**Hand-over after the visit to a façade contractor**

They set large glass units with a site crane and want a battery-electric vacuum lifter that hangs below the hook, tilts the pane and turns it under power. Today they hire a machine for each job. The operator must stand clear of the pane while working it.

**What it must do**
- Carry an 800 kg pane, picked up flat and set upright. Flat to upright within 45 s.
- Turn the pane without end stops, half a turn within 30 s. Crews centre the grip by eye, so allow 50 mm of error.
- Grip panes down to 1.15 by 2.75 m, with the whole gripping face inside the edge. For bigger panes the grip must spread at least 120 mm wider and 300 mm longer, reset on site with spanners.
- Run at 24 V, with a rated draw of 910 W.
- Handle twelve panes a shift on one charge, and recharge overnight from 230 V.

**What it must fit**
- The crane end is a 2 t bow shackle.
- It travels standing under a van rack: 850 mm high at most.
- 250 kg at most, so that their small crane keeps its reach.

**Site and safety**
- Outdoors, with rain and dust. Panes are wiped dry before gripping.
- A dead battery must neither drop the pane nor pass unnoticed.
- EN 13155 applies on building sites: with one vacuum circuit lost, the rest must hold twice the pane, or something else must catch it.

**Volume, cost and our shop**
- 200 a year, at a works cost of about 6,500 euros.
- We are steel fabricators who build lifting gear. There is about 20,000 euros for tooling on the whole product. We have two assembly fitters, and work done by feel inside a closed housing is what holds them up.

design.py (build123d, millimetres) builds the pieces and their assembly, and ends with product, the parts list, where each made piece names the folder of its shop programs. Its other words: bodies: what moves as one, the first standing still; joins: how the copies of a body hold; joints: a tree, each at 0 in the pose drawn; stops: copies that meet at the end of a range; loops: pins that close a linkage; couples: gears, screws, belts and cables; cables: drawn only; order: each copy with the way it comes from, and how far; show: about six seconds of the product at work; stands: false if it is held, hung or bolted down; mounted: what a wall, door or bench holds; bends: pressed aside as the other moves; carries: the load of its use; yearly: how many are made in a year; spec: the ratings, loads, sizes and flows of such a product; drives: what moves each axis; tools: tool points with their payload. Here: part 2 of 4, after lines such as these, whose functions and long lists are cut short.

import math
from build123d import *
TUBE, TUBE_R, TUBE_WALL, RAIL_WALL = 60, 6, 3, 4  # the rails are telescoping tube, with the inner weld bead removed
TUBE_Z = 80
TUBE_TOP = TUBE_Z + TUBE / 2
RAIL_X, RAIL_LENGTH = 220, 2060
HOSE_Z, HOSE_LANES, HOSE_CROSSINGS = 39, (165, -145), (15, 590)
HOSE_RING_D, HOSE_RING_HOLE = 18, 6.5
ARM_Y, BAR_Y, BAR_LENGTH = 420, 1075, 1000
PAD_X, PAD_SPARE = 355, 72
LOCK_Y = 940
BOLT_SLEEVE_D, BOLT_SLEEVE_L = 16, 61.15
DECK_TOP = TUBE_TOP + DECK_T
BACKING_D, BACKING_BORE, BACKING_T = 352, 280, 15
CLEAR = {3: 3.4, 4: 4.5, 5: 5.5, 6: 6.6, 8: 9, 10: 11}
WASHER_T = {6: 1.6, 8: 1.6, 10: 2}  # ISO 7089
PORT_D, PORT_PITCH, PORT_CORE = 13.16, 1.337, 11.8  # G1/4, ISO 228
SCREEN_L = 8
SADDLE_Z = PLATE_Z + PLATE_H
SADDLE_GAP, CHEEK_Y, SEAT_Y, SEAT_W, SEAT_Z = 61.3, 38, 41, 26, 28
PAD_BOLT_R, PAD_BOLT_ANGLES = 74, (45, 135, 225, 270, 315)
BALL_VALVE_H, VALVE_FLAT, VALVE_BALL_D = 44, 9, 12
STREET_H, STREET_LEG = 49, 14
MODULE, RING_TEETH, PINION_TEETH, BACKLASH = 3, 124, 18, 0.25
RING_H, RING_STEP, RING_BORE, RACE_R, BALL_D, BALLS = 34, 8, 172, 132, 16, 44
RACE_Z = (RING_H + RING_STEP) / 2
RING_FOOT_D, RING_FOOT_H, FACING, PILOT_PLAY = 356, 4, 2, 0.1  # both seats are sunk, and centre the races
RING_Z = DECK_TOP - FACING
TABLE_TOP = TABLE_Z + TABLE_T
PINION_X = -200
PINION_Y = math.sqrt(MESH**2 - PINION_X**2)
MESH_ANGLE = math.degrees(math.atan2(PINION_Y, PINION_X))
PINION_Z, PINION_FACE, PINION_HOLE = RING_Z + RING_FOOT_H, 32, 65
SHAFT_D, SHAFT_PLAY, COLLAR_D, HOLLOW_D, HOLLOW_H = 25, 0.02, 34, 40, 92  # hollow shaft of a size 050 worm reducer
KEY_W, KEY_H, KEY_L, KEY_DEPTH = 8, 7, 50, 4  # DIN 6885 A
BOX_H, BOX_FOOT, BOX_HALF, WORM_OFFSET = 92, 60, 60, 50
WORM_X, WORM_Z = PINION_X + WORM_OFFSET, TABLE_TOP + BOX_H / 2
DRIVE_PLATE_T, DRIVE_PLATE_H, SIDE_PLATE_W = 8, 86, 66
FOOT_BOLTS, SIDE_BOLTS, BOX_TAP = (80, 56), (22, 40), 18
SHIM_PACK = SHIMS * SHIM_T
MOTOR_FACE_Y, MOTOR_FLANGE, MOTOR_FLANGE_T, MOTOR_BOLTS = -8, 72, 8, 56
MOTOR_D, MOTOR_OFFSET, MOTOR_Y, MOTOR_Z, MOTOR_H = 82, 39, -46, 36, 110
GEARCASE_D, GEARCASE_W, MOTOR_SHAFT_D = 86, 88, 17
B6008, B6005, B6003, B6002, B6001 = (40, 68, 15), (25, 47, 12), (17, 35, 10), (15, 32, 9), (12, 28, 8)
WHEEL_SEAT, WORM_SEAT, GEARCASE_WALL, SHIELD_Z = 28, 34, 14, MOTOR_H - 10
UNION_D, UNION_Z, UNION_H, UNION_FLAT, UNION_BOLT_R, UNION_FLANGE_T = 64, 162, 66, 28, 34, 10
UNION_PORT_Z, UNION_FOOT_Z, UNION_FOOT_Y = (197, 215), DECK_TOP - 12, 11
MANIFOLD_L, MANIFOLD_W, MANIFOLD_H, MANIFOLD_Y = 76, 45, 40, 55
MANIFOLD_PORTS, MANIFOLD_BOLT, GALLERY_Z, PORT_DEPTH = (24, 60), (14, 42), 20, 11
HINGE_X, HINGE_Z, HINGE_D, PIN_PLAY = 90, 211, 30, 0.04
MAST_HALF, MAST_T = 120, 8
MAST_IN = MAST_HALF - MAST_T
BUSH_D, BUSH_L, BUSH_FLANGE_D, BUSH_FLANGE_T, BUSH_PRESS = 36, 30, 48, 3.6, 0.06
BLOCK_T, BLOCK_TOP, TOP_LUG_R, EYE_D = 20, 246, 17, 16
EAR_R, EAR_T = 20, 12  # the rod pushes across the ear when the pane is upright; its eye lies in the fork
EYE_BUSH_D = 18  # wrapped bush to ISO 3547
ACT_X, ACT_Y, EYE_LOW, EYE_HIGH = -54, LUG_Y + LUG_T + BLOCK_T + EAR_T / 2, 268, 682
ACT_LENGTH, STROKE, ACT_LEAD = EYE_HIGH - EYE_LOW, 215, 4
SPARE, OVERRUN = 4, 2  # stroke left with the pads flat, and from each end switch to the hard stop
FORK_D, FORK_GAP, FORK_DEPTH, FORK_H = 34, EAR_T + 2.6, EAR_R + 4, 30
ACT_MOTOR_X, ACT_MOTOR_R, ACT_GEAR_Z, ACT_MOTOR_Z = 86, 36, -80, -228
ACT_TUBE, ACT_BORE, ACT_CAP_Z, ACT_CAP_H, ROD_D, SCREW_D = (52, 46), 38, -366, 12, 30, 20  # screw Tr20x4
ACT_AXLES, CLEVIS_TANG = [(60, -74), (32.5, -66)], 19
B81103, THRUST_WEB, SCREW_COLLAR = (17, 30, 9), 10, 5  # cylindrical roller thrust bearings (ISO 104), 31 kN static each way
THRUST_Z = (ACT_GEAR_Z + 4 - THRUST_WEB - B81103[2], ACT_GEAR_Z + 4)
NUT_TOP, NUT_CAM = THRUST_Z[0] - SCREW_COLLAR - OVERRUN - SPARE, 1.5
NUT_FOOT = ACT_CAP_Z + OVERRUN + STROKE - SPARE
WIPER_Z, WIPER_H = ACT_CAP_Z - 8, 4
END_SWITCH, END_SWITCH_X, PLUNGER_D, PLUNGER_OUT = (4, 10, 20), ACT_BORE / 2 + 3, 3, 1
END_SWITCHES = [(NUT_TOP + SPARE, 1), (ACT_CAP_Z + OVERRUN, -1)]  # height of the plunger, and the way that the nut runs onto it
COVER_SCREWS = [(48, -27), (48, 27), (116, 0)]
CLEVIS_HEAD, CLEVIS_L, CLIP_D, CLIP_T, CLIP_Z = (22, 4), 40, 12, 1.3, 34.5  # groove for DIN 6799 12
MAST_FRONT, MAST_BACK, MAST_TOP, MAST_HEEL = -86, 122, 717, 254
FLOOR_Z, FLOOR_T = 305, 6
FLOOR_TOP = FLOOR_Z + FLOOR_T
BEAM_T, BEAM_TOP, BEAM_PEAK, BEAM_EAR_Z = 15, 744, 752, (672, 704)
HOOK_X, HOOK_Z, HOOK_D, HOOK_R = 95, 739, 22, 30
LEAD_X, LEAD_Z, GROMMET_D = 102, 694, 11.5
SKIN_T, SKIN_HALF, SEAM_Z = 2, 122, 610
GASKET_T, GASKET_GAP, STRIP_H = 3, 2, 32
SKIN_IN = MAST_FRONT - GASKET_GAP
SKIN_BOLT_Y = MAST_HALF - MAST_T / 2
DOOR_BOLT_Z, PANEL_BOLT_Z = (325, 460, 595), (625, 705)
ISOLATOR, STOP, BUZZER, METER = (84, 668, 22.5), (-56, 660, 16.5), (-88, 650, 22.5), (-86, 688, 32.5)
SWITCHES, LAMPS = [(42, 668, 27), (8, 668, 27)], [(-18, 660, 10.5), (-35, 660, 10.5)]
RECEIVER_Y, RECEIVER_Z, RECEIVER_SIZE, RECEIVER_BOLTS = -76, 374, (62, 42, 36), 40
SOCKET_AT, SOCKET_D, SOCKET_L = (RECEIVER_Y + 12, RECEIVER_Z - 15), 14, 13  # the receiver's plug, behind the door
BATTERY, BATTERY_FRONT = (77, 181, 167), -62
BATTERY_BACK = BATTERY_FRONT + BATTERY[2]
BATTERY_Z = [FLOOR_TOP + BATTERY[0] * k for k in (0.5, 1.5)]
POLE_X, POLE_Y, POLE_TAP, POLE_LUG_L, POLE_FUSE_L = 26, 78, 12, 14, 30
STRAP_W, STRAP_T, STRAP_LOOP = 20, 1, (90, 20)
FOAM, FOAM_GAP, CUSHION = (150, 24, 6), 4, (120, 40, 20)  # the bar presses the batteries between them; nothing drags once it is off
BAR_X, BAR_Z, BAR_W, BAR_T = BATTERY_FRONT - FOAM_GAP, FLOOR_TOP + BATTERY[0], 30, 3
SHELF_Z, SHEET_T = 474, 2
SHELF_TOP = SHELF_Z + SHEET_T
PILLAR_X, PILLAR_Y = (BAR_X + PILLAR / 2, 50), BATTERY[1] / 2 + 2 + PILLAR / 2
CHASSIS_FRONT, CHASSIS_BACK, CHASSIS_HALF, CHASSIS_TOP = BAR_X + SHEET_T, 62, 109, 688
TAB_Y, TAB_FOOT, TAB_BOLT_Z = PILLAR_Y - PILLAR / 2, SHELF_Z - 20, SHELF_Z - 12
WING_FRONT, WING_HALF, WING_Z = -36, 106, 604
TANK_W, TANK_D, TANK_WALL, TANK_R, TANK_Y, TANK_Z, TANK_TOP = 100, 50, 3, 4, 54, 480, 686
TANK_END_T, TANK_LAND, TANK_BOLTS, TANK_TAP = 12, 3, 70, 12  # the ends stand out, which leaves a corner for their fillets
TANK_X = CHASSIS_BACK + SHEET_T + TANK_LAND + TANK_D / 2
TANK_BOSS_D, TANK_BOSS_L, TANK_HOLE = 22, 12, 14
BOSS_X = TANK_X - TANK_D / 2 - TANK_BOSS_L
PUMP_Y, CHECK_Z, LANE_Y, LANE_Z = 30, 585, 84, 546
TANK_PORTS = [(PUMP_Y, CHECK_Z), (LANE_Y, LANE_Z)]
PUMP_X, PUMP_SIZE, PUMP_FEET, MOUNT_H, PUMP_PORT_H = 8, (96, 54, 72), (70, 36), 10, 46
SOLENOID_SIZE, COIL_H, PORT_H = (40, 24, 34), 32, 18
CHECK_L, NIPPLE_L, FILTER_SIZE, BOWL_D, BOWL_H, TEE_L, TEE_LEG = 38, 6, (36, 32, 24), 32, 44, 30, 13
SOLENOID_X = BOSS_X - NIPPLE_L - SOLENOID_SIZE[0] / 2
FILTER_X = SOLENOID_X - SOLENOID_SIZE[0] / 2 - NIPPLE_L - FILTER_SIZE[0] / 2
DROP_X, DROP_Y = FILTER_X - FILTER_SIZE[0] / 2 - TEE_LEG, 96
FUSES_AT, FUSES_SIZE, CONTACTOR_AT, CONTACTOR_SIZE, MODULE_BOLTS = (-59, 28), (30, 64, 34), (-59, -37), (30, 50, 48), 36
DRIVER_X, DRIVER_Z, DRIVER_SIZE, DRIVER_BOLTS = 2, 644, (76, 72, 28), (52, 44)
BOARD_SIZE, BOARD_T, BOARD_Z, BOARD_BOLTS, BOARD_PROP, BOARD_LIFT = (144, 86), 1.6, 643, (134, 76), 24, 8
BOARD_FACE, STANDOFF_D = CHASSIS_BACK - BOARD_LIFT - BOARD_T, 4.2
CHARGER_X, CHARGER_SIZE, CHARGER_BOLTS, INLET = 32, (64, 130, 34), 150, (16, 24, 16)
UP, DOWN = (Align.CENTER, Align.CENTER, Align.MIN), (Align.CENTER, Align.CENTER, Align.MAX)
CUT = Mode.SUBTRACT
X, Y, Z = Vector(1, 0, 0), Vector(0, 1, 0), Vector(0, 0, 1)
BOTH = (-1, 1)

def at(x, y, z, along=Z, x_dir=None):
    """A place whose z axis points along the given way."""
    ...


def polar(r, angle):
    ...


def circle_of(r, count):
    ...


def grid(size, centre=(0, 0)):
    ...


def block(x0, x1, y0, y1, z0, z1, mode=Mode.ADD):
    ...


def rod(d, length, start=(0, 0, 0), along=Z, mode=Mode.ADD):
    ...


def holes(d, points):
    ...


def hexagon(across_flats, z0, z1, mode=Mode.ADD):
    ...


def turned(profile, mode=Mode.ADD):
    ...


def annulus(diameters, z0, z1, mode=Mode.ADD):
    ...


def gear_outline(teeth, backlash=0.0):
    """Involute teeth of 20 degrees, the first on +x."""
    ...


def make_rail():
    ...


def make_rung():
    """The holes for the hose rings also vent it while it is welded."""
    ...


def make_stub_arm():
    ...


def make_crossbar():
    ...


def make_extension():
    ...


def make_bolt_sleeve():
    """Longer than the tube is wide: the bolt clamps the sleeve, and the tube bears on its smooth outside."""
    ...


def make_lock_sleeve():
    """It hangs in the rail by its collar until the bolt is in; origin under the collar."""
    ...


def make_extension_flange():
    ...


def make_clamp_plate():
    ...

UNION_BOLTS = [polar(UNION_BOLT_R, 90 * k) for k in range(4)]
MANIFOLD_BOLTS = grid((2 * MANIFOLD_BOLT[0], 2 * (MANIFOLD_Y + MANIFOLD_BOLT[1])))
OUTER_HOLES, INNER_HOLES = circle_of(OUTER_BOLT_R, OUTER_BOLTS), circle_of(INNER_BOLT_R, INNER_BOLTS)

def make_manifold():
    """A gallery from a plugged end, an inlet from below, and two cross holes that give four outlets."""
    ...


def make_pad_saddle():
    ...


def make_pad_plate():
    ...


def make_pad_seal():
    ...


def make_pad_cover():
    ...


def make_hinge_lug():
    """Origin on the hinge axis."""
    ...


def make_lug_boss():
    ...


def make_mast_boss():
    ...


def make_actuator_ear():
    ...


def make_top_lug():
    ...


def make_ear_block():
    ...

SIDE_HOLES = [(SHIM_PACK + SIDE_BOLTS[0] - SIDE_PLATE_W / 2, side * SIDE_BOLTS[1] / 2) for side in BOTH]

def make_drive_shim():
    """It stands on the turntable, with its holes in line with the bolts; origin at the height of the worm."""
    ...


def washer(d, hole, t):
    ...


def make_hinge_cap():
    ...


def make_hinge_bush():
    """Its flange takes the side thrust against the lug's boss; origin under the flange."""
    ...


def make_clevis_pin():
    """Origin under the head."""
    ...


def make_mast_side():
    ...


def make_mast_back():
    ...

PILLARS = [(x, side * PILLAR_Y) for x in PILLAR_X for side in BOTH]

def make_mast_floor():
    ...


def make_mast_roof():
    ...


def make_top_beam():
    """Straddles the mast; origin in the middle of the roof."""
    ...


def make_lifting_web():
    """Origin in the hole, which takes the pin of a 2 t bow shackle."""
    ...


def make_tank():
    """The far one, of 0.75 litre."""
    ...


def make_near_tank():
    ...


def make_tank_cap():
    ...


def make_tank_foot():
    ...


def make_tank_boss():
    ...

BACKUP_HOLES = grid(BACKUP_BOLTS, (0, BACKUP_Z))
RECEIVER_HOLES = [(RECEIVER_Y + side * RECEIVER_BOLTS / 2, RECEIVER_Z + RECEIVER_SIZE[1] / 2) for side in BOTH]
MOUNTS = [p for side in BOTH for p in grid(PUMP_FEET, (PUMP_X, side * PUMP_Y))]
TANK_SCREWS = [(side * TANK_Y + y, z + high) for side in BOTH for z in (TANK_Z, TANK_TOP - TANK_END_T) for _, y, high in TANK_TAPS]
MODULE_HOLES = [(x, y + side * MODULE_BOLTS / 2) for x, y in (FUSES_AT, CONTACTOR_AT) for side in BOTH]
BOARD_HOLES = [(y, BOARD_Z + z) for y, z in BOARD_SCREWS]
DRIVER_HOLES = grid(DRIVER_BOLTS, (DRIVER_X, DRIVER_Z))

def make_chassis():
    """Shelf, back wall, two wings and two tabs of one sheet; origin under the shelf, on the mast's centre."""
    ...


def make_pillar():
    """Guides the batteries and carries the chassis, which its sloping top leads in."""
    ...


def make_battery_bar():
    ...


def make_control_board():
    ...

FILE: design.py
# Bought: standard parts


def cap_screw(d, length):
    head, key = {3: (5.5, 2.5), 4: (7, 3), 5: (8.5, 4), 6: (10, 5), 8: (13, 6), 10: (16, 8)}[d]
    with BuildPart() as part:
        turned([(0, -length), (d / 2 - 0.4, -length), (d / 2, 0.4 - length), (d / 2, 0), (head / 2, 0), (head / 2, 0.9 * d), (head / 2 - 0.1 * d, d), (0, d)])
        hexagon(key, 0.45 * d, d, CUT)
    return part.part


def button_screw(d, length):
    head, high, key = {4: (7.6, 2.2, 2.5), 6: (10.5, 3.3, 4)}[d]
    with BuildPart() as part:
        turned([(0, -length), (d / 2, -length), (d / 2, 0), (head / 2, 0), (head / 2, 0.15 * high), (0.38 * head, 0.7 * high), (0.24 * head, high), (0, high)])
        hexagon(key, 0.4 * high, high, CUT)
    return part.part


def hex_bolt(d, length):
    flats, high = {8: (13, 5.3), 10: (16, 6.4)}[d]
    with BuildPart() as part:
        hexagon(flats, 0, high)
        rod(d, length, along=-Z)
    return part.part


def make_lock_nut():
    d, flats, high, whole = 10, 16, 8.4, 11.4
    with BuildPart() as part:
        hexagon(flats, 0, high)
        turned([(0, high), (0.47 * flats, high), (0.4 * flats, whole), (0, whole)])
        Hole(d / 2)
    return part.part


def ball_bearing(bore, outside, width):
    pitch_r, ball_r = (bore + outside) / 4, (outside - bore) / 7
    with BuildPart() as part:
        Cylinder(outside / 2, width, align=UP)
        Hole(bore / 2 + 0.02)
        turned([(pitch_r - 0.75 * ball_r, 0), (pitch_r + 0.75 * ball_r, 0), (pitch_r + 0.75 * ball_r, width), (pitch_r - 0.75 * ball_r, width)], CUT)
        with Locations((0, 0, width / 2)), PolarLocations(pitch_r, int(2 * pitch_r / ball_r), start_angle=10):
            Sphere(ball_r)
    return part.part


def thrust_bearing(bore, outside, height):
    pitch_r, roller = (bore + outside) / 4, 0.4 * height
    with BuildPart() as part:
        for z in (0, 0.68 * height):
            annulus((bore + 0.04, outside), z, z + 0.32 * height)
        with Locations((0, 0, height / 2)), PolarLocations(pitch_r, 12):
            Cylinder(roller / 2, roller, rotation=(0, 90, 0))
    return part.part


def make_retaining_clip():
    with BuildPart() as part:
        with BuildSketch():
            Circle(11.5)
            Circle(CLIP_D / 2, mode=CUT)
            Rectangle(12, 10.2, align=(Align.MIN, Align.CENTER), mode=CUT)
        extrude(amount=CLIP_T)
    return part.part


def make_key():
    with BuildPart() as part:
        with BuildSketch():
            SlotOverall(KEY_L - 0.1, KEY_W - 0.02)
        extrude(amount=KEY_H)
    return part.part


def make_gland():
    with BuildPart() as part:
        turned([(0, -8), (6, -8), (6, 5.5), (8.4, 5.5), (8.4, 16), (6, 22), (0, 22)])
        hexagon(15, 0, 3.5)
        Hole(3.3)
    return part.part


def make_lead_clip():
    """Origin on its adhesive face."""
    centre = (-4, 0, MAST_TOP - MAST_T - LEAD_Z)
    with BuildPart() as part:
        Box(16, 16, 2, align=UP)
        Box(8, 3, centre[2], align=UP)
        rod(10, 8, centre, X)
        rod(6.6, 8, centre, X, CUT)
    return part.part


def make_door_gasket():
    """Origin in the middle of the cabinet's lower front edge."""
    with BuildPart() as part:
        with BuildSketch():
            Rectangle(2 * MAST_HALF, MAST_TOP - FLOOR_Z, align=(Align.CENTER, Align.MIN))
            with Locations((0, FLOOR_T)):
                Rectangle(2 * MAST_IN, MAST_TOP - MAST_T - FLOOR_TOP, align=(Align.CENTER, Align.MIN), mode=CUT)
            holes(CLEAR[4], [(side * SKIN_BOLT_Y, z - FLOOR_Z) for z in DOOR_BOLT_Z + PANEL_BOLT_Z for side in BOTH])
        extrude(amount=GASKET_T)
    return part.part


def grommet(wall, bore, hole=GROMMET_D):
    """A snap bushing; origin under its head."""
    r = hole / 2
    with BuildPart() as part:
        turned([(bore / 2, 2), (r + 2, 2), (r + 2, 0), (r - 0.05, 0), (r - 0.05, -wall), (r + 0.4, -wall), (r - 0.4, -wall - 2.5), (bore / 2, -wall - 2.5)])
        block(-0.75, 0.75, -r - 1, r + 1, -wall - 2.5, -1, CUT)
        block(-r - 1, r + 1, -0.75, 0.75, -wall - 2.5, -1, CUT)
    return part.part


def hose_ring(wall):
    """A push-mount ring; origin under its foot."""
    stem, centre = grommet(wall, 3, HOSE_RING_HOLE), (0, -3, TUBE_Z - TUBE / 2 - HOSE_Z)
    with BuildPart() as part:
        add(stem)
        rod(HOSE_RING_D + 3.5, 6, centre, Y)
        rod(HOSE_RING_D, 6, centre, Y, CUT)
    return part.part


def foam(size):
    with BuildPart() as part:
        Box(*size, align=UP)
    return part.part


# Bought: vacuum parts. A fitting's origin is the face that seats, its thread points to -z.

ELBOW_LEG, FITTING_H, HOSE_D = 22, 16, 8


def make_elbow():
    with BuildPart() as part:
        rod(PORT_D, 8, along=-Z)
        hexagon(15, 0, 6)
        rod(13, PORT_H + 4)
        rod(15, ELBOW_LEG + 4, (-7, 0, PORT_H), X)
        rod(12, ELBOW_LEG, (0, 0, PORT_H), X)
        rod(6, PORT_H + 8, (0, 0, -8), Z, CUT)
        rod(HOSE_D + 0.2, ELBOW_LEG, (0, 0, PORT_H), X, CUT)
    return part.part


def make_pad_elbow():
    with BuildPart() as part:
        rod(PORT_D, 8, along=-Z)
        rod(16, STREET_H)
        with Locations((0, 0, STREET_H)):
            Sphere(9)
        rod(18.5, STREET_LEG, (0, 0, STREET_H), X)
        rod(7, STREET_H + 11, (0, 0, -8), Z, CUT)
        rod(6, STREET_LEG, (0, 0, STREET_H), X, CUT)
        rod(PORT_D, 10, (STREET_LEG, 0, STREET_H), -X, CUT)
    return part.part


def make_drain_plug():
    with BuildPart() as part:
        rod(PORT_D, 8, along=-Z)
        rod(18, 3)
        hexagon(13, 3, 9)
    return part.part


def straight_fitting(tube):
    with BuildPart() as part:
        rod(PORT_D, 8, along=-Z)
        hexagon(15, 0, FITTING_H - 4)
        rod(tube + 4, FITTING_H)
        Hole((tube + 0.2) / 2)
    return part.part


def inline_body(length, flats):
    """Male thread below, female above."""
    with BuildPart() as part:
        rod(PORT_D, 8, along=-Z)
        hexagon(flats, 0, length)
        Hole(3.5)
        rod(PORT_D, 10, (0, 0, length), -Z, CUT)
    return part.part


def make_nipple():
    with BuildPart() as part:
        rod(PORT_D, NIPPLE_L + 16, (0, 0, -8))
        hexagon(15, 0, NIPPLE_L)
        Hole(3.5)
    return part.part


def make_tee():
    with BuildPart() as part:
        rod(PORT_D, 8, along=-Z)
        rod(16, TEE_LEG)
        rod(18, TEE_L, (-TEE_L / 2, 0, TEE_LEG), X)
        rod(6, TEE_LEG + 8, (0, 0, -8), Z, CUT)
        rod(8, TEE_L, (-TEE_L / 2, 0, TEE_LEG), X, CUT)
        for side in BOTH:
            rod(PORT_D, 10, (side * TEE_L / 2, 0, TEE_LEG), X * -side, CUT)
    return part.part


def make_filter():
    """Head and element; origin between its ports."""
    length, _, high = FILTER_SIZE
    with BuildPart() as part:
        Box(*FILTER_SIZE)
        rod(9, high / 2 + 24, along=-Z)
        rod(5, high / 2 + 22, along=-Z, mode=CUT)
        for z in (10, 18):
            rod(4, 10, (0, -5, -high / 2 - z), Y, CUT)
        rod(5, high / 2, (-7.5, 0, 0), -Z, CUT)
        rod(7, length / 2 - 4, (-length / 2, 0, 0), X, CUT)
        rod(7, length / 2 + 3, (length / 2, 0, 0), -X, CUT)
        for side in BOTH:
            rod(PORT_D, 10, (side * length / 2, 0, 0), X * -side, CUT)
    return part.part


def make_filter_bowl():
    r = BOWL_D / 2
    with BuildPart() as part:
        turned([(r, 0), (r, 8 - BOWL_H), (5, -BOWL_H), (4, -BOWL_H - 4), (0, -BOWL_H - 4), (0, 2.5 - BOWL_H), (4.5, 2.5 - BOWL_H), (r - 2.5, 9 - BOWL_H), (r - 2.5, 0)])
    return part.part


def make_pad_valve():
    body = inline_body(BALL_VALVE_H, 2 * VALVE_FLAT)
    with BuildPart() as part:
        add(body)
        with Locations((0, 0, BALL_VALVE_H / 2)):
            Sphere(VALVE_BALL_D / 2 + 0.02, mode=CUT)
        rod(5.04, VALVE_FLAT, (0, 0, BALL_VALVE_H / 2), Y, CUT)
    return part.part


def make_valve_lever():
    """Lever, stem and ball; origin on the valve's flat. The lever lies along the bore when open."""
    with BuildPart() as part:
        with BuildSketch():
            with Locations((0, 6)):
                SlotOverall(26, 10, rotation=90)
            Circle(7)
        extrude(amount=8)
        rod(5, VALVE_FLAT, along=-Z)
        with Locations((0, 0, -VALVE_FLAT)):
            Sphere(VALVE_BALL_D / 2)
        rod(7, VALVE_BALL_D, (0, -VALVE_BALL_D / 2, -VALVE_FLAT), Y, CUT)
    return part.part


def make_pad_screen():
    with BuildPart() as part:
        with BuildSketch():
            Circle(PORT_D / 2)
            holes(2.5, [(0, 0), *circle_of(3.5, 6)])
        extrude(amount=SCREEN_L)
        hexagon(6, 0, SCREEN_L / 2, CUT)
    return part.part


def make_pump():
    length, width, high = PUMP_SIZE
    with BuildPart() as part:
        block(-length / 2, length / 2 - 4, -width / 2 + 2, width / 2 - 2, 0, 8)
        rod(width - 2, 62, (-length / 2, 0, 32), X)
        block(10, length / 2 - 4, -width / 2 + 3, width / 2 - 3, 0, high - 14)
        block(6, length / 2, -width / 2, width / 2, PUMP_PORT_H - 10, high)
        rod(HOSE_D + 0.2, 16, (length / 2, 0, PUMP_PORT_H), -X, CUT)  # push-in intake
        rod(12, 22, (6, 0, high - 7), -X)  # silencer
        for x, y in grid(PUMP_FEET):
            rod(4, 7, (x, y, 0), Z, CUT)
    return part.part


def make_pump_mount():
    with BuildPart() as part:
        Cylinder(6, MOUNT_H, align=UP)
        rod(4, 6, (0, 0, MOUNT_H))
        rod(4, 7, mode=CUT)
    return part.part


def make_solenoid_valve():
    length, width, high = SOLENOID_SIZE
    with BuildPart() as part:
        Box(length, width, high, align=UP)
        block(-14, 14, -11, 11, high, high + COIL_H)
        rod(12, 8, along=-Z)  # screen of the vent
        for side in BOTH:
            rod(PORT_D, 10, (side * length / 2, 0, PORT_H), X * -side, CUT)
        rod(6, length, (-length / 2, 0, PORT_H), X, CUT)
    return part.part


def make_union_rotor():
    top, foot = UNION_Z + UNION_H - DECK_TOP - 6, UNION_FOOT_Z - DECK_TOP
    with BuildPart() as part:
        turned([(0, foot), (23, foot), (23, 0), (42, 0), (42, UNION_FLANGE_T), (20, UNION_FLANGE_T), (20, UNION_Z - DECK_TOP - 0.2), (15, UNION_Z - DECK_TOP - 0.2), (15, top), (0, top)])
        rod(34, 2, (0, 0, top), -Z)  # retaining ring
        for x, y in UNION_BOLTS:
            rod(CLEAR[6], UNION_FLANGE_T, (x, y, 0), Z, CUT)
        for side, z in zip(BOTH, UNION_PORT_Z):
            rod(PORT_D, 10, (0, side * UNION_FOOT_Y, foot), Z, CUT)
            rod(5, z - DECK_TOP - foot + 3, (0, side * 8, foot), Z, CUT)
            rod(4, 8, (0, side * 8, z - DECK_TOP), Y * side, CUT)
    return part.part


def make_union_housing():
    with BuildPart() as part:
        Cylinder(UNION_D / 2, UNION_H, align=UP)
        block(-UNION_FLAT, UNION_FLAT, -UNION_FLAT, UNION_FLAT, 0, UNION_H, Mode.INTERSECT)
        rod(30.06, UNION_H - 5.8, mode=CUT)
        rod(34.4, 2.3, (0, 0, UNION_H - 5.8), -Z, CUT)
        for side, z in zip(BOTH, UNION_PORT_Z):
            rod(34, 6, (0, 0, z - UNION_Z - 3), Z, CUT)
            rod(PORT_D, 9, (0, side * UNION_FLAT, z - UNION_Z), Y * -side, CUT)
            rod(5, UNION_FLAT, (0, 0, z - UNION_Z), Y * side, CUT)
    return part.part


# Bought: slewing ring; origin on its seat


def raceway():
    with Locations((0, 0, RACE_Z)):
        Torus(RACE_R, BALL_D / 2 + 0.04, mode=CUT)


def make_toothed_ring():
    teeth = gear_outline(RING_TEETH)
    with BuildPart() as part:
        Cylinder(RING_FOOT_D / 2, RING_FOOT_H, align=UP)
        chamfer(part.edges().group_by(Axis.Z)[0], 0.5)
        extrude(Pos(0, 0, RING_FOOT_H) * teeth, RING_H - RING_FOOT_H, dir=Z)
        Hole(RACE_R + 1)
        raceway()
        for x, y in OUTER_HOLES:
            rod(10, 22, (x, y, 0), Z, CUT)
    return part.part


def make_inner_ring():
    with BuildPart() as part:
        rod(2 * RACE_R - 2, RING_H, (0, 0, RING_STEP))
        Hole(RING_BORE / 2)
        chamfer(part.edges().group_by(Axis.Z)[-1].sort_by(SortBy.RADIUS)[0], 0.5)
        raceway()
        for x, y in INNER_HOLES:
            rod(10, 22, (x, y, RING_H + RING_STEP), -Z, CUT)
    return part.part


def make_ring_balls():
    with BuildPart() as part:
        turned([(RACE_R - 0.6, RACE_Z - 10), (RACE_R + 0.6, RACE_Z - 10), (RACE_R + 0.6, RACE_Z + 10), (RACE_R - 0.6, RACE_Z + 10)])
        with Locations((0, 0, RACE_Z)), PolarLocations(RACE_R, BALLS):
            Sphere(BALL_D / 2)
    return part.part


def ring_lip(way):
    """A lip that sits on one race and wipes the other."""
    root = RACE_R - way
    with BuildPart() as part:
        turned([(root, way * 1), (root + way * 4, way * 1), (root + way * 8, -way * 0.75), (root + way * 8, way * 1.2), (root, way * 4)])
    return part.part


# Bought: slew drive. The reducer has its origin at the centre of its wheel, the gearmotor where its shaft leaves the flange


def make_reducer_housing():
    h, face, half = BOX_H / 2, MOTOR_FACE_Y - PINION_Y, MOTOR_FLANGE / 2
    with BuildPart() as part:
        with BuildSketch(Plane.XY.offset(-h)):
            with Locations((-BOX_FOOT, 0)):
                RectangleRounded(BOX_FOOT + 84, 2 * BOX_HALF, 4, align=(Align.MIN, Align.CENTER))
        extrude(amount=BOX_H)
        with BuildSketch(Plane.XY.offset(h)):  # pockets round the output flange
            with Locations((12, 0)):
                RectangleRounded(128, 104, 5)
            Circle(48, mode=CUT)
            for angle in (0, 45, 90, 135):
                Rectangle(200, 6, rotation=angle, mode=CUT)
        extrude(amount=-12, mode=CUT)
        for x, y in circle_of(42.5, 8):
            rod(6.8, 10, (x, y, h), -Z, CUT)
        rod(44, -face, (WORM_OFFSET, face, 0), Y)
        block(WORM_OFFSET - half, WORM_OFFSET + half, face, face + MOTOR_FLANGE_T, -half, half)
        for x, z in grid((MOTOR_BOLTS, MOTOR_BOLTS), (WORM_OFFSET, 0)):
            rod(10, 6, (x, face + MOTOR_FLANGE_T, z), Y)
        Cylinder(46, 2 * WHEEL_SEAT, mode=CUT)
        Cylinder(B6008[1] / 2, 2 * (WHEEL_SEAT + B6008[2]), mode=CUT)
        rod(HOLLOW_D + 0.06, BOX_H, (0, 0, -h), Z, CUT)
        for side in BOTH:
            rod(B6005[1] - 6, WORM_SEAT, (WORM_OFFSET, 0, 0), Y * side, CUT)
            rod(B6005[1], B6005[2], (WORM_OFFSET, side * WORM_SEAT, 0), Y * side, CUT)
        rod(B6005[0] + 0.06, 55 - face, (WORM_OFFSET, face, 0), Y, CUT)
        for y, z in grid(FOOT_BOLTS):
            rod(8, BOX_TAP, (-BOX_FOOT, y, z), X, CUT)
        for _, z in SIDE_HOLES:
            rod(8, BOX_TAP, (SIDE_BOLTS[0] - BOX_FOOT, -BOX_HALF, z), Y, CUT)
    return part.part


def make_reducer_wheel():
    with BuildPart() as part:
        Cylinder(HOLLOW_D / 2, HOLLOW_H)
        Cylinder(HOLLOW_D / 2 + 3.5, 2 * WHEEL_SEAT - 0.2)
        Cylinder(WORM_OFFSET - 14.5, 20)
        Hole(SHAFT_D / 2)
        block(0, SHAFT_D / 2 - KEY_DEPTH + KEY_H + 0.3, -KEY_W / 2, KEY_W / 2, -HOLLOW_H / 2, HOLLOW_H / 2, CUT)
    return part.part


def make_reducer_worm():
    with BuildPart() as part:
        rod(B6005[0], 125.8, (0, -BOX_HALF - 11, 0), Y)
        for side in BOTH:
            rod(28, WORM_SEAT - 0.1, along=Y * side)
        rod(MOTOR_SHAFT_D + 0.02, 46, (0, -BOX_HALF - 11, 0), Y, CUT)
        block(-2.5, 2.5, -BOX_HALF - 11, -BOX_HALF + 35, 0, MOTOR_SHAFT_D / 2 + 2.3, CUT)
    return part.part


def make_gearcase():
    x, y, half = -MOTOR_OFFSET, MOTOR_Y, MOTOR_FLANGE / 2
    with BuildPart() as part:
        rod(GEARCASE_D, GEARCASE_W, along=-Y)
        block(-half, half, -12, 0, -half, half)
        rod(34, MOTOR_Z + 34, (x, y, -34))
        with Locations((x, y, MOTOR_Z - 16)):
            Cone(20, MOTOR_D / 2, 12, align=UP)
        rod(MOTOR_D, 4, (x, y, MOTOR_Z - 4))
        rod(MOTOR_D, 20, (x, y, MOTOR_Z), Z, CUT)
        rod(64, GEARCASE_W - GEARCASE_WALL, (0, -GEARCASE_WALL, 0), -Y, CUT)
        rod(MOTOR_SHAFT_D + 0.06, GEARCASE_WALL, along=-Y, mode=CUT)
        rod(B6003[1], B6003[2], (0, -GEARCASE_WALL, 0), Y, CUT)
        rod(B6002[0] + 0.06, MOTOR_Z + 30, (x, y, -30), Z, CUT)
        rod(B6002[1], B6002[2], (x, y, MOTOR_Z), -Z, CUT)
    return part.part


def make_gearcase_cover():
    with BuildPart() as part:
        with BuildSketch(Plane.XZ.offset(GEARCASE_W)):
            Circle(GEARCASE_D / 2)
            Polygon((-54, -24), (-20, -38), (-20, 30), (-54, 8), align=None)
        extrude(amount=5)
        rod(20, 2, (0, -GEARCASE_W - 5, 0), -Y)
        for x, z in circle_of(GEARCASE_D / 2 - 5, 3):  # screw heads
            rod(6, 2, (x, -GEARCASE_W - 5, z), -Y)
        rod(B6003[1] + 9, B6003[2], (0, -GEARCASE_W, 0), Y)
        rod(B6003[1], B6003[2], (0, -GEARCASE_W, 0), Y, CUT)
    return part.part


def make_gearmotor_shaft():
    reach = PINION_Y - BOX_HALF - MOTOR_FACE_Y + 30
    with BuildPart() as part:
        rod(MOTOR_SHAFT_D, GEARCASE_W - 0.2 + reach, (0, reach, 0), -Y)
        rod(2 * (MOTOR_OFFSET - 8), 18, (0, MOTOR_Y + 9, 0), -Y)
        rod(22, GEARCASE_W - B6003[2] - GEARCASE_WALL - 0.2, (0, -GEARCASE_WALL - 0.1, 0), -Y)
        block(-2.49, 2.49, reach - 34, reach - 2, 0, MOTOR_SHAFT_D / 2 + 2)
    return part.part


def make_slew_motor():
    """The can with its magnets; origin on the gearcase."""
    r = MOTOR_D / 2
    with BuildPart() as part:
        turned([(27, 0), (r - 1, 0), (r - 1, MOTOR_H - 10), (r, MOTOR_H - 10), (r, MOTOR_H - 3), (r - 3, MOTOR_H), (12, MOTOR_H), (10, MOTOR_H + 7), (0, MOTOR_H + 7),
                (0, MOTOR_H + 3), (6.03, MOTOR_H + 3), (6.03, SHIELD_Z), (r - 4, SHIELD_Z), (r - 4, 80), (27, 80)])
        rod(B6001[1], B6001[2], (0, 0, SHIELD_Z), Z, CUT)
        for x, y in circle_of(r - 10, 2):
            rod(8, 3, (x, y, MOTOR_H))
        for side in BOTH:  # screws of the magnets
            rod(6, 3.5, (0, side * (r - 3), MOTOR_H / 2), Y * side)
    return part.part


def make_slew_armature():
    with BuildPart() as part:
        turned([(0, -MOTOR_Z - 29), (7.5, -MOTOR_Z - 29), (7.5, 0.1), (9.5, 0.1), (9.5, 10), (20, 10), (26, 18), (26, 74), (20, 82), (14, 82), (14, SHIELD_Z - 3),
                (8, SHIELD_Z - 3), (8, SHIELD_Z - 0.1), (6, SHIELD_Z - 0.1), (6, MOTOR_H + 2), (0, MOTOR_H + 2)])
    return part.part


# Bought: linear actuator; origin in its upper pin


def fork(z, way):
    """A clevis round the pin at z, with its root toward way."""
    with BuildPart() as part:
        rod(FORK_D, FORK_H, (0, 0, z), Z * way)
        with Locations((0, 0, z)):
            Sphere(FORK_D / 2)
        block(-FORK_D, FORK_D, -FORK_GAP / 2, FORK_GAP / 2, *sorted((z + way * FORK_DEPTH, z - way * FORK_D)), CUT)
        rod(EYE_D, FORK_D + 2, (0, -FORK_D / 2 - 1, z), Y, CUT)
    return part.part


def make_actuator_clevis():
    eye = fork(0, -1)
    with BuildPart() as part:
        add(eye)
        hexagon(CLEVIS_TANG, -FORK_H - 8, -FORK_H)
        rod(FORK_D, 4, (0, 0, -FORK_H - 8), -Z)
    return part.part


def gear_plan(grow, z):
    small, large = 30 + grow, ACT_MOTOR_R + 1 + grow
    slope = math.degrees(math.acos((small - large) / ACT_MOTOR_X))
    near, far = polar(small, slope), polar(large, slope)
    with BuildSketch(Plane.XY.offset(z)) as plan:
        Circle(small)
        with Locations((ACT_MOTOR_X, 0)):
            Circle(large)
        Polygon((near[0], -near[1]), (ACT_MOTOR_X + far[0], -far[1]), (ACT_MOTOR_X + far[0], far[1]), near, align=None)
    return plan.sketch


def tube_plan(grow, z):
    with BuildSketch(Plane.XY.offset(z)) as plan:
        RectangleRounded(ACT_TUBE[0] + 2 * grow, ACT_TUBE[1] + 2 * grow, 14 + grow)
    return plan.sketch


def make_actuator_housing():
    with BuildPart() as part:
        extrude(gear_plan(0, ACT_GEAR_Z), -FORK_H - ACT_GEAR_Z)
        fillet(part.edges().group_by(Axis.Z)[-1], 8)
        extrude(gear_plan(1.5, -56), 4)
        rod(2 * ACT_MOTOR_R, ACT_GEAR_Z - ACT_MOTOR_Z, (ACT_MOTOR_X, 0, ACT_MOTOR_Z))
        fillet(part.edges().group_by(Axis.Z)[0], 5)
        block(ACT_TUBE[0] / 2, ACT_MOTOR_X - 10, -20, 20, ACT_MOTOR_Z, ACT_GEAR_Z)
        block(4, ACT_TUBE[0] / 2 + 2, -ACT_TUBE[1] / 2 - 3, ACT_TUBE[1] / 2 + 3, ACT_MOTOR_Z, ACT_MOTOR_Z + 12)
        extrude(tube_plan(0, ACT_MOTOR_Z), ACT_GEAR_Z - ACT_MOTOR_Z, mode=CUT)
        rod(ACT_BORE, ACT_GEAR_Z - THRUST_Z[0], (0, 0, THRUST_Z[0]))  # seat of the thrust bearings
        extrude(gear_plan(-4, ACT_GEAR_Z + 4), 38, mode=CUT)
        hexagon(CLEVIS_TANG, -FORK_H - 8, -FORK_H, CUT)
        rod(64, ACT_GEAR_Z - ACT_MOTOR_Z - 8, (ACT_MOTOR_X, 0, ACT_MOTOR_Z + 8), Z, CUT)
        rod(13, 4, (ACT_MOTOR_X, 0, ACT_GEAR_Z), Z, CUT)
        rod(B81103[0] + 0.06, THRUST_WEB, (0, 0, THRUST_Z[1]), -Z, CUT)
        rod(B81103[1], B81103[2], (0, 0, THRUST_Z[0]), Z, CUT)
        for x, y in COVER_SCREWS:  # their heads lie in pockets of the cover
            rod(11, 38, (x, y, ACT_GEAR_Z + 4))
            rod(9, 14, (x, y, -FORK_H), -Z, CUT)
            rod(7, 4, (x, y, -FORK_H - 14))
        for x, _ in ACT_AXLES:
            rod(6, 38, (x, 0, ACT_GEAR_Z + 4))
        rod(12, 8, (ACT_MOTOR_X - 18, 0, ACT_MOTOR_Z), -Z)  # lead outlet
    return part.part


def make_actuator_motor():
    with BuildPart() as part:
        rod(63, ACT_GEAR_Z - ACT_MOTOR_Z - 12, (0, 0, 0), -Z)
        rod(11.6, 12)
    return part.part


def make_actuator_gear():
    with BuildPart() as part:
        Cylinder(19.8, 6, align=UP)
        Cylinder(7.3, 16, align=UP)
        Hole(3.02)
    return part.part


def make_actuator_screw():
    """Its collar and the hub of its gear bear on the two thrust bearings."""
    journal, collar, hub = B81103[0] / 2, THRUST_Z[0] - 0.05, THRUST_Z[1] + B81103[2] + 0.05
    with BuildPart() as part:
        turned([(0, ACT_CAP_Z), (SCREW_D / 2, ACT_CAP_Z), (SCREW_D / 2, THRUST_Z[0] - SCREW_COLLAR), (B81103[1] / 2, THRUST_Z[0] - SCREW_COLLAR), (B81103[1] / 2, collar),
                (journal, collar), (journal, hub), (12.5, hub), (12.5, -58), (24.8, -58), (24.8, -48), (0, -48)])
    return part.part


def make_actuator_tube():
    with BuildPart() as part:
        extrude(tube_plan(0, ACT_CAP_Z), ACT_GEAR_Z - ACT_CAP_Z)
        rod(ACT_BORE, -ACT_CAP_Z, along=-Z, mode=CUT)
        for x, y in [*grid((16, ACT_TUBE[1])), (-ACT_TUBE[0] / 2, 0)]:
            rod(4, ACT_GEAR_Z - ACT_CAP_Z, (x, y, ACT_CAP_Z), Z, CUT)
        for z, way in END_SWITCHES:
            with Locations((END_SWITCH_X, 0, z + way * (OVERRUN - END_SWITCH[2] / 2))):
                Box(*END_SWITCH, mode=CUT)
            rod(PLUNGER_D + 0.4, END_SWITCH_X, (0, 0, z), X, CUT)
    return part.part


def make_end_switch():
    """Origin level with its plunger, which stands out into the tube's bore."""
    reach = END_SWITCH_X - ACT_BORE / 2 + PLUNGER_OUT
    with BuildPart() as part:
        with Locations((0, 0, OVERRUN)):
            Box(*END_SWITCH, align=DOWN)
        rod(PLUNGER_D, reach, along=-X)
        chamfer(part.edges().sort_by(Axis.X)[0], PLUNGER_OUT)
    return part.part


def make_actuator_cap():
    with BuildPart() as part:
        extrude(tube_plan(1, ACT_CAP_Z - ACT_CAP_H), ACT_CAP_H)
        chamfer(part.edges().group_by(Axis.Z)[0], 3)
        rod(ROD_D + 0.08, ACT_CAP_H, (0, 0, ACT_CAP_Z), -Z, CUT)
        rod(ACT_BORE, WIPER_H + 1.5, (0, 0, WIPER_Z), Z, CUT)
    return part.part


def make_actuator_rod():
    """The bevelled ends of its nut press the end switches."""
    eye, r, bore = fork(-ACT_LENGTH, 1), (ACT_BORE - 0.1) / 2, (SCREW_D + 0.1) / 2
    with BuildPart() as part:
        add(eye)
        rod(ROD_D, NUT_FOOT + ACT_LENGTH - FORK_H, (0, 0, NUT_FOOT), -Z)
        rod(SCREW_D + 2, STROKE + SPARE + OVERRUN, (0, 0, NUT_FOOT), -Z, CUT)
        turned([(bore, NUT_FOOT), (r - NUT_CAM, NUT_FOOT), (r, NUT_FOOT + NUT_CAM), (r, NUT_TOP - NUT_CAM), (r - NUT_CAM, NUT_TOP), (bore, NUT_TOP)])
    return part.part


# Bought: electrics


def make_lead_plug():
    with BuildPart() as part:
        turned([(0, -30), (5, -30), (7, -16), (11, -14), (11, 8), (8, 10), (8, 16), (5, 24), (0, 24)])
    return part.part


def make_battery():
    with BuildPart() as part:
        Box(*BATTERY, align=UP)
        fillet(part.edges().filter_by(Axis.Z), 3)
        for side in BOTH:
            rod(5, POLE_TAP, (-POLE_X, side * POLE_Y, BATTERY[2]), -Z, CUT)
    return part.part


def pole_terminal(length):
    """A shrouded terminal with its screw; the lead leaves toward +x."""
    with BuildPart() as part:
        block(-8, length, -8, 8, 0, 15)
        fillet(part.edges().group_by(Axis.Z)[-1], 3)
        rod(5, POLE_TAP - 2, along=-Z)
    return part.part


def make_battery_strap():
    """A band round the battery, with a loop between the poles to draw it out by."""
    _, width, high = BATTERY
    with BuildPart() as part:
        with BuildSketch(Plane.YZ):
            for grow, mode in ((STRAP_T, Mode.ADD), (0, CUT)):
                with Locations((0, high)):
                    Ellipse(STRAP_LOOP[0] / 2 + grow, STRAP_LOOP[1] + grow, mode=mode)
            with Locations((0, high / 2)):
                Rectangle(width + 2 * STRAP_T, high + 2 * STRAP_T)
                Rectangle(width, high, mode=CUT)
        extrude(amount=STRAP_W / 2, both=True)
    return part.part


def module(size, taps, bumps=()):
    """A cased unit that is screwed down from behind."""
    with BuildPart() as part:
        Box(*size, align=UP)
        fillet(part.edges().filter_by(Axis.Z), 3)
        for x, y, w, h, high in bumps:
            block(x - w / 2, x + w / 2, y - h / 2, y + h / 2, size[2], size[2] + high)
        for x, y in taps:
            rod(4, 10, (x, y, 0), Z, CUT)
    return part.part


def make_charger():
    with BuildPart() as part:
        Box(*CHARGER_SIZE, align=UP)
        Box(30, CHARGER_BOLTS + 16, 5, align=UP)
        for x in (-20, -10, 0, 10, 20):
            block(x - 2, x + 2, -CHARGER_SIZE[1] / 2, CHARGER_SIZE[1] / 2, CHARGER_SIZE[2] - 4, CHARGER_SIZE[2], CUT)
        for side in BOTH:
            rod(CLEAR[5], 5, (0, side * CHARGER_BOLTS / 2, 0), Z, CUT)
        with Locations((-CHARGER_SIZE[0] / 2, 0, CHARGER_SIZE[2] / 2)):  # IEC 60320 C18 inlet
            Box(*INLET, align=(Align.MIN, Align.CENTER, Align.CENTER), mode=CUT)
    return part.part


def make_inlet_cap():
    """A rubber plug that is squeezed into the inlet."""
    with BuildPart() as part:
        Box(INLET[1] + 6, INLET[2] + 6, 3, align=UP)
        Box(INLET[1] + 0.6, INLET[2] + 0.6, 6, align=DOWN)
        Box(12, 2, 12, align=UP)
    return part.part


def panel_unit(cutout, face, high, depth, square=False):
    """An instrument with a threaded neck, or a square one that clips in; origin on the panel's face."""
    with BuildPart() as part:
        if square:
            Box(face, face, high, align=UP)
            Box(cutout - 0.2, cutout - 0.2, depth, align=DOWN)
            block(-10, 10, -4, 10, high - 0.6, high, CUT)
            for side in BOTH:  # spring catches
                with BuildSketch(Plane.XZ):
                    Polygon((side * (cutout / 2 - 1), -SKIN_T), (side * (cutout / 2 + 0.5), -SKIN_T), (side * (cutout / 2 - 1), -SKIN_T - 12), align=None)
                extrude(amount=4, both=True)
                block(*sorted((side * (cutout / 2 - 3), side * (cutout / 2 - 1.4))), -cutout, cutout, -20, 0, CUT)
        else:
            Cylinder(face / 2, high, align=UP)
            fillet(part.edges().group_by(Axis.Z)[-1], min(high, face / 2) / 3)
            Cylinder(int(cutout) / 2, depth, align=DOWN)
    return part.part


def ring_nut(cutout):
    with BuildPart() as part:
        hexagon(int(cutout) + 4, 0, 4)
        Hole(int(cutout) / 2)
    return part.part


def make_lamp():
    sleeve = grommet(SKIN_T, LAMPS[0][2] - 2.5, LAMPS[0][2])
    with BuildPart() as part:
        Cylinder(7, 6, align=UP)
        fillet(part.edges().group_by(Axis.Z)[-1], 2)
        add(sleeve)
        rod(6.5, 26, along=-Z)
    return part.part


def make_isolator():
    base = panel_unit(ISOLATOR[2], 48, 8, 34)
    with BuildPart() as part:
        add(base)
        with BuildSketch(Plane.XY.offset(8)):
            SlotOverall(42, 11)
        extrude(amount=14)
    return part.part


def make_stop_button():
    base = panel_unit(STOP[2], 20, 6, 30)
    with BuildPart() as part:
        add(base)
        turned([(0, 6), (6, 6), (6, 10), (12, 11), (12, 15), (8, 18), (0, 19)])
    return part.part


def make_receiver_base():
    w, _, deep = RECEIVER_SIZE
    with BuildPart() as part:
        block(-w / 2, w / 2, -30, 0, 0, deep - 2)
        fillet(part.edges().filter_by(Axis.Y).group_by(Axis.Z)[-1], 5)
        rod(SOCKET_D, SOCKET_L, (RECEIVER_Y - SOCKET_AT[0], SOCKET_AT[1] - RECEIVER_Z, 0), -Z)
    return part.part

def make_receiver():
    w, h, deep = RECEIVER_SIZE
    with BuildPart() as part:
        block(-w / 2, w / 2, 0, h, 0, deep)
        fillet(part.edges().group_by(Axis.Z)[-1], 5)
        for side in BOTH:
            rod(4, 10, (side * RECEIVER_BOLTS / 2, h / 2, 0), Z, CUT)
    return part.part


def make_antenna():
    with BuildPart() as part:
        turned([(0, 0), (8, 0), (8, 8), (6, 10), (5.5, 44), (3, 47), (0, 47)])
    return part.part


# Places

CORNERS = [(i, j) for j in BOTH for i in BOTH]
PADS = [(i * PAD_X, y) for y in (-BAR_Y, -ARM_Y, ARM_Y, BAR_Y) for i in BOTH]
PAD_PLACES = [Pos(x, y, 0) * Rot(0, 0, 0 if y < 0 else 180) for x, y in PADS]  # each valve faces the middle
VALVE_Z, VALVE_END = SADDLE_Z + STREET_H, STREET_LEG + BALL_VALVE_H
PAD_PORTS = [(x, y - math.copysign(PAD_BOLT_R, y), X * -math.copysign(1, x), Y * -math.copysign(1, y)) for x, y in PADS]  # x, y, the ways to the rail and to the middle
PAD_VALVES = [at(x + inward.X * STREET_LEG, y, VALVE_Z, inward, Z.cross(inward)) for x, y, inward, _ in PAD_PORTS]
# Where washers lie, facing away from the work
LOCK_SEATS = [at(i * RAIL_X, j * LOCK_Y, TUBE_TOP - BOLT_SLEEVE_L, -Z) for i, j in CORNERS]
PAD_SEATS = [place * at(0, side * SEAT_Y, TUBE_Z, Y * side) for side in BOTH for place in PAD_PLACES]
RING_SEATS = [Pos(x, y, TABLE_TOP) for x, y in INNER_HOLES] + [at(x, y, TUBE_TOP - BACKING_T, -Z) for x, y in OUTER_HOLES]
MANIFOLD_SEATS = [at(x, y, TUBE_TOP - MANIFOLD_H, -Z) for x, y in MANIFOLD_BOLTS]
FOOT_X, BOX_SIDE_Y = PINION_X - BOX_FOOT, PINION_Y - BOX_HALF
BOX_SEATS = [at(FOOT_X - SHIM_PACK - DRIVE_PLATE_T, y, z, -X) for y, z in grid(FOOT_BOLTS, (PINION_Y, WORM_Z))]
BOX_SEATS += [at(FOOT_X + SIDE_BOLTS[0], BOX_SIDE_Y - DRIVE_PLATE_T, WORM_Z + z, -Y) for _, z in SIDE_HOLES]
OVER_WASHER = {d: Pos(0, 0, t) for d, t in WASHER_T.items()}
BATTERIES = [at(BATTERY_BACK, 0, z, -X, Z * -side) for z, side in zip(BATTERY_Z, BOTH)]
POLE_LOW, POLE_HIGH = BATTERY_Z[0] - POLE_X, BATTERY_Z[1] + POLE_X
RING = Pos(0, 0, RING_Z)
PINION_TURN = MESH_ANGLE + 180 + (MESH_ANGLE - 180 / RING_TEETH) * RING_TEETH / PINION_TEETH
PINION = Pos(PINION_X, PINION_Y, PINION_Z) * Rot(0, 0, PINION_TURN)
GEARMOTOR = Pos(WORM_X, MOTOR_FACE_Y, WORM_Z)
ARMATURE_AT = (WORM_X - MOTOR_OFFSET, MOTOR_FACE_Y + MOTOR_Y, WORM_Z + MOTOR_Z)
MANIFOLDS = [at(0, side * MANIFOLD_Y, TUBE_TOP, -Z, X * -side) for side in BOTH]
ACTUATORS = [Pos(ACT_X, side * ACT_Y, EYE_HIGH) for side in BOTH]
EYES = [at(ACT_X, side * (ACT_Y + FORK_D / 2), z, Y * side) for z in (EYE_HIGH, EYE_LOW) for side in BOTH]
SKIN_X = SKIN_IN - SKIN_T
RECEIVER = at(SKIN_X, RECEIVER_Y, RECEIVER_Z, -X, -Y)
PLUG_Y, PLUG_Z = MAST_HALF + 26, LEAD_Z - 48
SLEW_PLUG = (0, -55, 252)
SOLENOID_END = SOLENOID_SIZE[0] / 2
INNER_PORT, OUTER_PORT = [MANIFOLD_Y + y for y in MANIFOLD_PORTS]


def upright(x, y, z, t):
    """For a plate of thickness t that stands in the xz plane, centred on y."""
    return at(x, y + t / 2, z, -Y)


def on_panel(y, z, *_):
    return at(SKIN_X, y, z, -X, -Y)


if __name__ == "__main__":
    rail, rung, stub_arm, crossbar, extension = make_rail(), make_rung(), make_stub_arm(), make_crossbar(), make_extension()
    flange, clamp_plate, manifold = make_extension_flange(), make_clamp_plate(), make_manifold()
    saddle, pad_plate, seal, cover = make_pad_saddle(), make_pad_plate(), make_pad_seal(), make_pad_cover()
    lug, lug_boss, ear, ear_block = make_hinge_lug(), make_lug_boss(), make_actuator_ear(), make_ear_block()
    mast_side, mast_boss, top_lug, bush, hinge_cap = make_mast_side(), make_mast_boss(), make_top_lug(), make_hinge_bush(), make_hinge_cap()
    tank_foot, tank_cap, tank_boss, pillar, clevis_pin = make_tank_foot(), make_tank_cap(), make_tank_boss(), make_pillar(), make_clevis_pin()
    housing, act_motor, act_gear, act_screw = make_actuator_housing(), make_actuator_motor(), make_actuator_gear(), make_actuator_screw()
    act_tube, act_cap, act_rod, act_clevis = make_actuator_tube(), make_actuator_cap(), make_actuator_rod(), make_actuator_clevis()
    act_bearing, wiper, end_switch = thrust_bearing(*B81103), washer(ACT_BORE, ROD_D - 1.2, WIPER_H), make_end_switch()
    wheel_bearing, worm_bearing, shaft_bearing = ball_bearing(*B6008), ball_bearing(*B6005), ball_bearing(*B6003)
    elbow, fitting, small_fitting, lever, screen = make_elbow(), straight_fitting(HOSE_D), straight_fitting(4), make_valve_lever(), make_pad_screen()
    ball_valve, check_valve, line_filter, bowl, nipple, tee = make_pad_valve(), inline_body(CHECK_L, 17), make_filter(), make_filter_bowl(), make_nipple(), make_tee()
    pump, mount, solenoid, battery, spacer = make_pump(), make_pump_mount(), make_solenoid_valve(), make_battery(), washer(STANDOFF_D, 3, BOARD_LIFT + SHEET_T)
    sleeve, lock_sleeve, drive_shim, eye_bush = make_bolt_sleeve(), make_lock_sleeve(), make_drive_shim(), washer(EYE_BUSH_D + 0.04, EYE_D + 0.02, EAR_T)
    pad_elbow, drain_plug, pole_lug, rail_ring, rung_ring = make_pad_elbow(), make_drain_plug(), pole_terminal(POLE_LUG_L), hose_ring(RAIL_WALL), hose_ring(TUBE_WALL)
    driver, strap = module(DRIVER_SIZE, grid(DRIVER_BOLTS)), make_battery_strap()
    fuse_block = module(FUSES_SIZE, [(0, side * MODULE_BOLTS / 2) for side in BOTH], [(0, y, 18, 5, 8) for y in (-8, 0, 8)])
    contactor = module(CONTACTOR_SIZE, [(0, side * MODULE_BOLTS / 2) for side in BOTH], [(0, -6, 26, 3, 8)])
    vacuum_switch, lamp = panel_unit(SWITCHES[0][2], 31, 7, 30, square=True), make_lamp()
    nut22 = ring_nut(ISOLATOR[2])
    gland, hose_grommet, lead_grommet, lead_plug, clip = make_gland(), grommet(FLOOR_T, HOSE_D + 0.2), grommet(MAST_T, 6.6), make_lead_plug(), make_retaining_clip()
    loom_grommet, lead_clip = grommet(SHEET_T, HOSE_D + 0.2), make_lead_clip()
    m3x6, m4x8, m4x10, m5x10, m5x12, m6x10 = cap_screw(3, 6), cap_screw(4, 8), cap_screw(4, 10), cap_screw(5, 10), cap_screw(5, 12), cap_screw(6, 10)
    m6x16, m6x50, m8x20, m8x80, m10x40 = cap_screw(6, 16), cap_screw(6, 50), cap_screw(8, 20), cap_screw(8, 80), cap_screw(10, 40)
    button4, door_screw, button6, ring_bolt = button_screw(4, 8), button_screw(4, 12), button_screw(6, 12), hex_bolt(10, 30)
    lock_bolt, pad_bolt, cap_bolt, box_bolt, lock_nut = hex_bolt(10, 80), hex_bolt(10, 100), hex_bolt(10, 25), hex_bolt(8, 25), make_lock_nut()
    washer6, washer8, washer10 = washer(12, 6.4, WASHER_T[6]), washer(16, 8.4, WASHER_T[8]), washer(20, 10.5, WASHER_T[10])

    assembly = Compound(children=[
        *[upright(HINGE_X, side * (MAST_HALF - MAST_T / 2), HINGE_Z, MAST_T) * mast_side for side in BOTH],  # Mast side
        at(MAST_BACK, 0, MAST_HEEL, X) * make_mast_back(),  # Mast back-1
        Pos(0, 0, FLOOR_Z) * make_mast_floor(),  # Mast floor-1
        Pos((MAST_FRONT + MAST_BACK) / 2, 0, MAST_TOP - MAST_T) * make_mast_roof(),  # Mast roof-1
        at(ACT_X - BEAM_T / 2, 0, MAST_TOP, X) * make_top_beam(),  # Top beam-1
        upright(HOOK_X, 0, HOOK_Z, BEAM_T) * make_lifting_web(),  # Lifting web-1
        *[upright(ACT_X, side * ACT_Y, EYE_HIGH, EAR_T) * Rot(0, 0, 180) * top_lug for side in BOTH],  # Top lug
        *[upright(ACT_X, side * ACT_Y, z, EAR_T) * eye_bush for z in (EYE_HIGH, EYE_LOW) for side in BOTH],  # Eye bush
        *[at(HINGE_X, side * (MAST_HALF - BUSH_L), HINGE_Z, Y * side) * mast_boss for side in BOTH],  # Mast boss
        *[at(HINGE_X, side * MAST_HALF, HINGE_Z, Y * side) * bush for side in BOTH],  # Hinge bush
        Pos(TANK_X, -TANK_Y, TANK_Z + TANK_END_T) * make_near_tank(),  # Near tank-1
        Pos(TANK_X, TANK_Y, TANK_Z + TANK_END_T) * make_tank(),  # Tank-1
        *[Pos(TANK_X, side * TANK_Y, TANK_Z) * tank_foot for side in BOTH],  # Tank foot
        *[Pos(TANK_X, side * TANK_Y, TANK_TOP - TANK_END_T) * tank_cap for side in BOTH],  # Tank cap
        *[at(BOSS_X + TANK_BOSS_L, side * y, z, -X) * tank_boss for side in BOTH for y, z in TANK_PORTS],  # Tank boss
        *[at(CHASSIS_BACK, y, z, -X) * button6 for y, z in TANK_SCREWS],  # Tank screw
        *[at(TANK_X, side * TANK_Y, TANK_Z, -Z) * drain_plug for side in BOTH],  # Drain plug
        *[place * at(0, 0, GALLERY_Z, -Y) * drain_plug for place in MANIFOLDS],  # Drain plug
        *[at(BOSS_X, side * PUMP_Y, CHECK_Z, -X) * check_valve for side in BOTH],  # Check valve
        *[at(x, side * LANE_Y, LANE_Z, -X) * nipple for x in (BOSS_X, SOLENOID_X - SOLENOID_END) for side in BOTH],  # Nipple
        *[Pos(SOLENOID_X, side * LANE_Y, LANE_Z - PORT_H) * solenoid for side in BOTH],  # Solenoid valve
        *[Pos(FILTER_X, side * LANE_Y, LANE_Z) * line_filter for side in BOTH],  # Filter
        *[Pos(FILTER_X, side * LANE_Y, LANE_Z - FILTER_SIZE[2] / 2) * bowl for side in BOTH],  # Filter bowl
        *[at(DROP_X + TEE_LEG, side * LANE_Y, LANE_Z, -X, Z) * tee for side in BOTH],  # Tee
        *[Pos(DROP_X, side * LANE_Y, LANE_Z + TEE_L / 2) * small_fitting for side in BOTH],  # Sensor fitting
        *[at(0, side * UNION_FOOT_Y, UNION_FOOT_Z, -Z, X * side) * elbow for side in BOTH],  # Elbow
        *[at(0, side * INNER_PORT, TUBE_TOP - MANIFOLD_H, -Z, X * side) * elbow for side in BOTH],  # Elbow
        *[at(x + inward.X * VALVE_END, y, VALVE_Z, inward, along) * elbow for x, y, inward, along in PAD_PORTS],  # Elbow
        *[at(BOSS_X - CHECK_L, side * PUMP_Y, CHECK_Z, -X) * fitting for side in BOTH],  # Straight fitting
        *[at(DROP_X, side * LANE_Y, LANE_Z - TEE_L / 2, -Z) * fitting for side in BOTH],  # Straight fitting
        *[at(0, side * UNION_FLAT, z, Y * side) * fitting for side, z in zip(BOTH, UNION_PORT_Z)],  # Straight fitting
        *[at(i * MANIFOLD_W / 2, j * y, TUBE_TOP - GALLERY_Z, X * i) * fitting for i in BOTH for j in BOTH for y in (INNER_PORT, OUTER_PORT)],  # Straight fitting
        Pos(0, 0, SHELF_Z) * make_chassis(),  # Chassis-1
        *[Pos(x, y, FLOOR_TOP) * pillar for x, y in PILLARS],  # Pillar
        *[at(x, y, FLOOR_Z, -Z) * m6x16 for x, y in PILLARS],  # Screw M6x16
        at(MAST_BACK, 0, BAR_Z, -X) * foam(CUSHION),  # Battery cushion-1
        *[place * battery for place in BATTERIES],  # Battery
        *[place * strap for place in BATTERIES],  # Battery strap
        at(BATTERY_FRONT, POLE_Y, POLE_HIGH, -X, -Y) * pole_terminal(POLE_FUSE_L),  # Battery fuse-1
        *[at(BATTERY_FRONT, y, z, -X, way) * pole_lug for y, z, way in ((-POLE_Y, POLE_LOW, Z), (-POLE_Y, POLE_HIGH, -Z), (POLE_Y, POLE_LOW, Z))],  # Pole lug
        at(BAR_X, 0, BAR_Z, -X) * make_battery_bar(),  # Battery bar-1
        at(BAR_X, 0, BAR_Z, X) * foam(FOAM),  # Battery pad-1
        *[at(BAR_X - t, side * PILLAR_Y, z, -X) * m5x12 for t, z in ((BAR_T, BAR_Z), (SHEET_T, TAB_BOLT_Z)) for side in BOTH],  # Screw M5x12
        *[at(PUMP_X, side * PUMP_Y, SHELF_TOP + MOUNT_H, Z, -X) * pump for side in BOTH],  # Vacuum pump
        *[Pos(x, y, SHELF_TOP) * mount for x, y in MOUNTS],  # Pump mount
        Pos(*FUSES_AT, SHELF_TOP) * fuse_block,  # Fuse block-1
        Pos(*CONTACTOR_AT, SHELF_TOP) * contactor,  # Contactor-1
        at(DRIVER_X, WING_HALF - SHEET_T, DRIVER_Z, -Y) * driver,  # Tilt controller-1
        at(DRIVER_X, SHEET_T - WING_HALF, DRIVER_Z, Y) * driver,  # Slew driver-1
        *[at(x, y, SHELF_Z, -Z) * m4x8 for x, y in MOUNTS],  # Screw M4x8
        *[at(x, y, SHELF_Z, -Z) * m4x10 for x, y in MODULE_HOLES],  # Screw M4x10
        *[at(SKIN_IN, y, z, X) * m4x10 for y, z in RECEIVER_HOLES],  # Screw M4x10
        *[at(x, side * WING_HALF, z, Y * side) * button4 for side in BOTH for x, z in DRIVER_HOLES],  # Button screw
        *[at(SKIN_X, y, z, -X) * button4 for y, z in BACKUP_HOLES],  # Button screw
        *[at(SKIN_X, side * SKIN_BOLT_Y, z, -X) * door_screw for z in DOOR_BOLT_Z + PANEL_BOLT_Z for side in BOTH],  # Door screw
        *[at(CHASSIS_BACK + SHEET_T, y, z, -X) * spacer for y, z in BOARD_HOLES],  # Board spacer
        at(CHASSIS_BACK - BOARD_LIFT, 0, BOARD_Z, -X, -Y) * make_control_board(),  # Control board-1
        *[at(BOARD_FACE, y, z, -X) * m3x6 for y, z in BOARD_HOLES],  # Screw M3x6
        at(CHARGER_X, 0, FLOOR_Z, -Z) * make_charger(),  # Charger-1
        at(CHARGER_X - CHARGER_SIZE[0] / 2, 0, FLOOR_Z - CHARGER_SIZE[2] / 2, -X) * make_inlet_cap(),  # Inlet cap-1
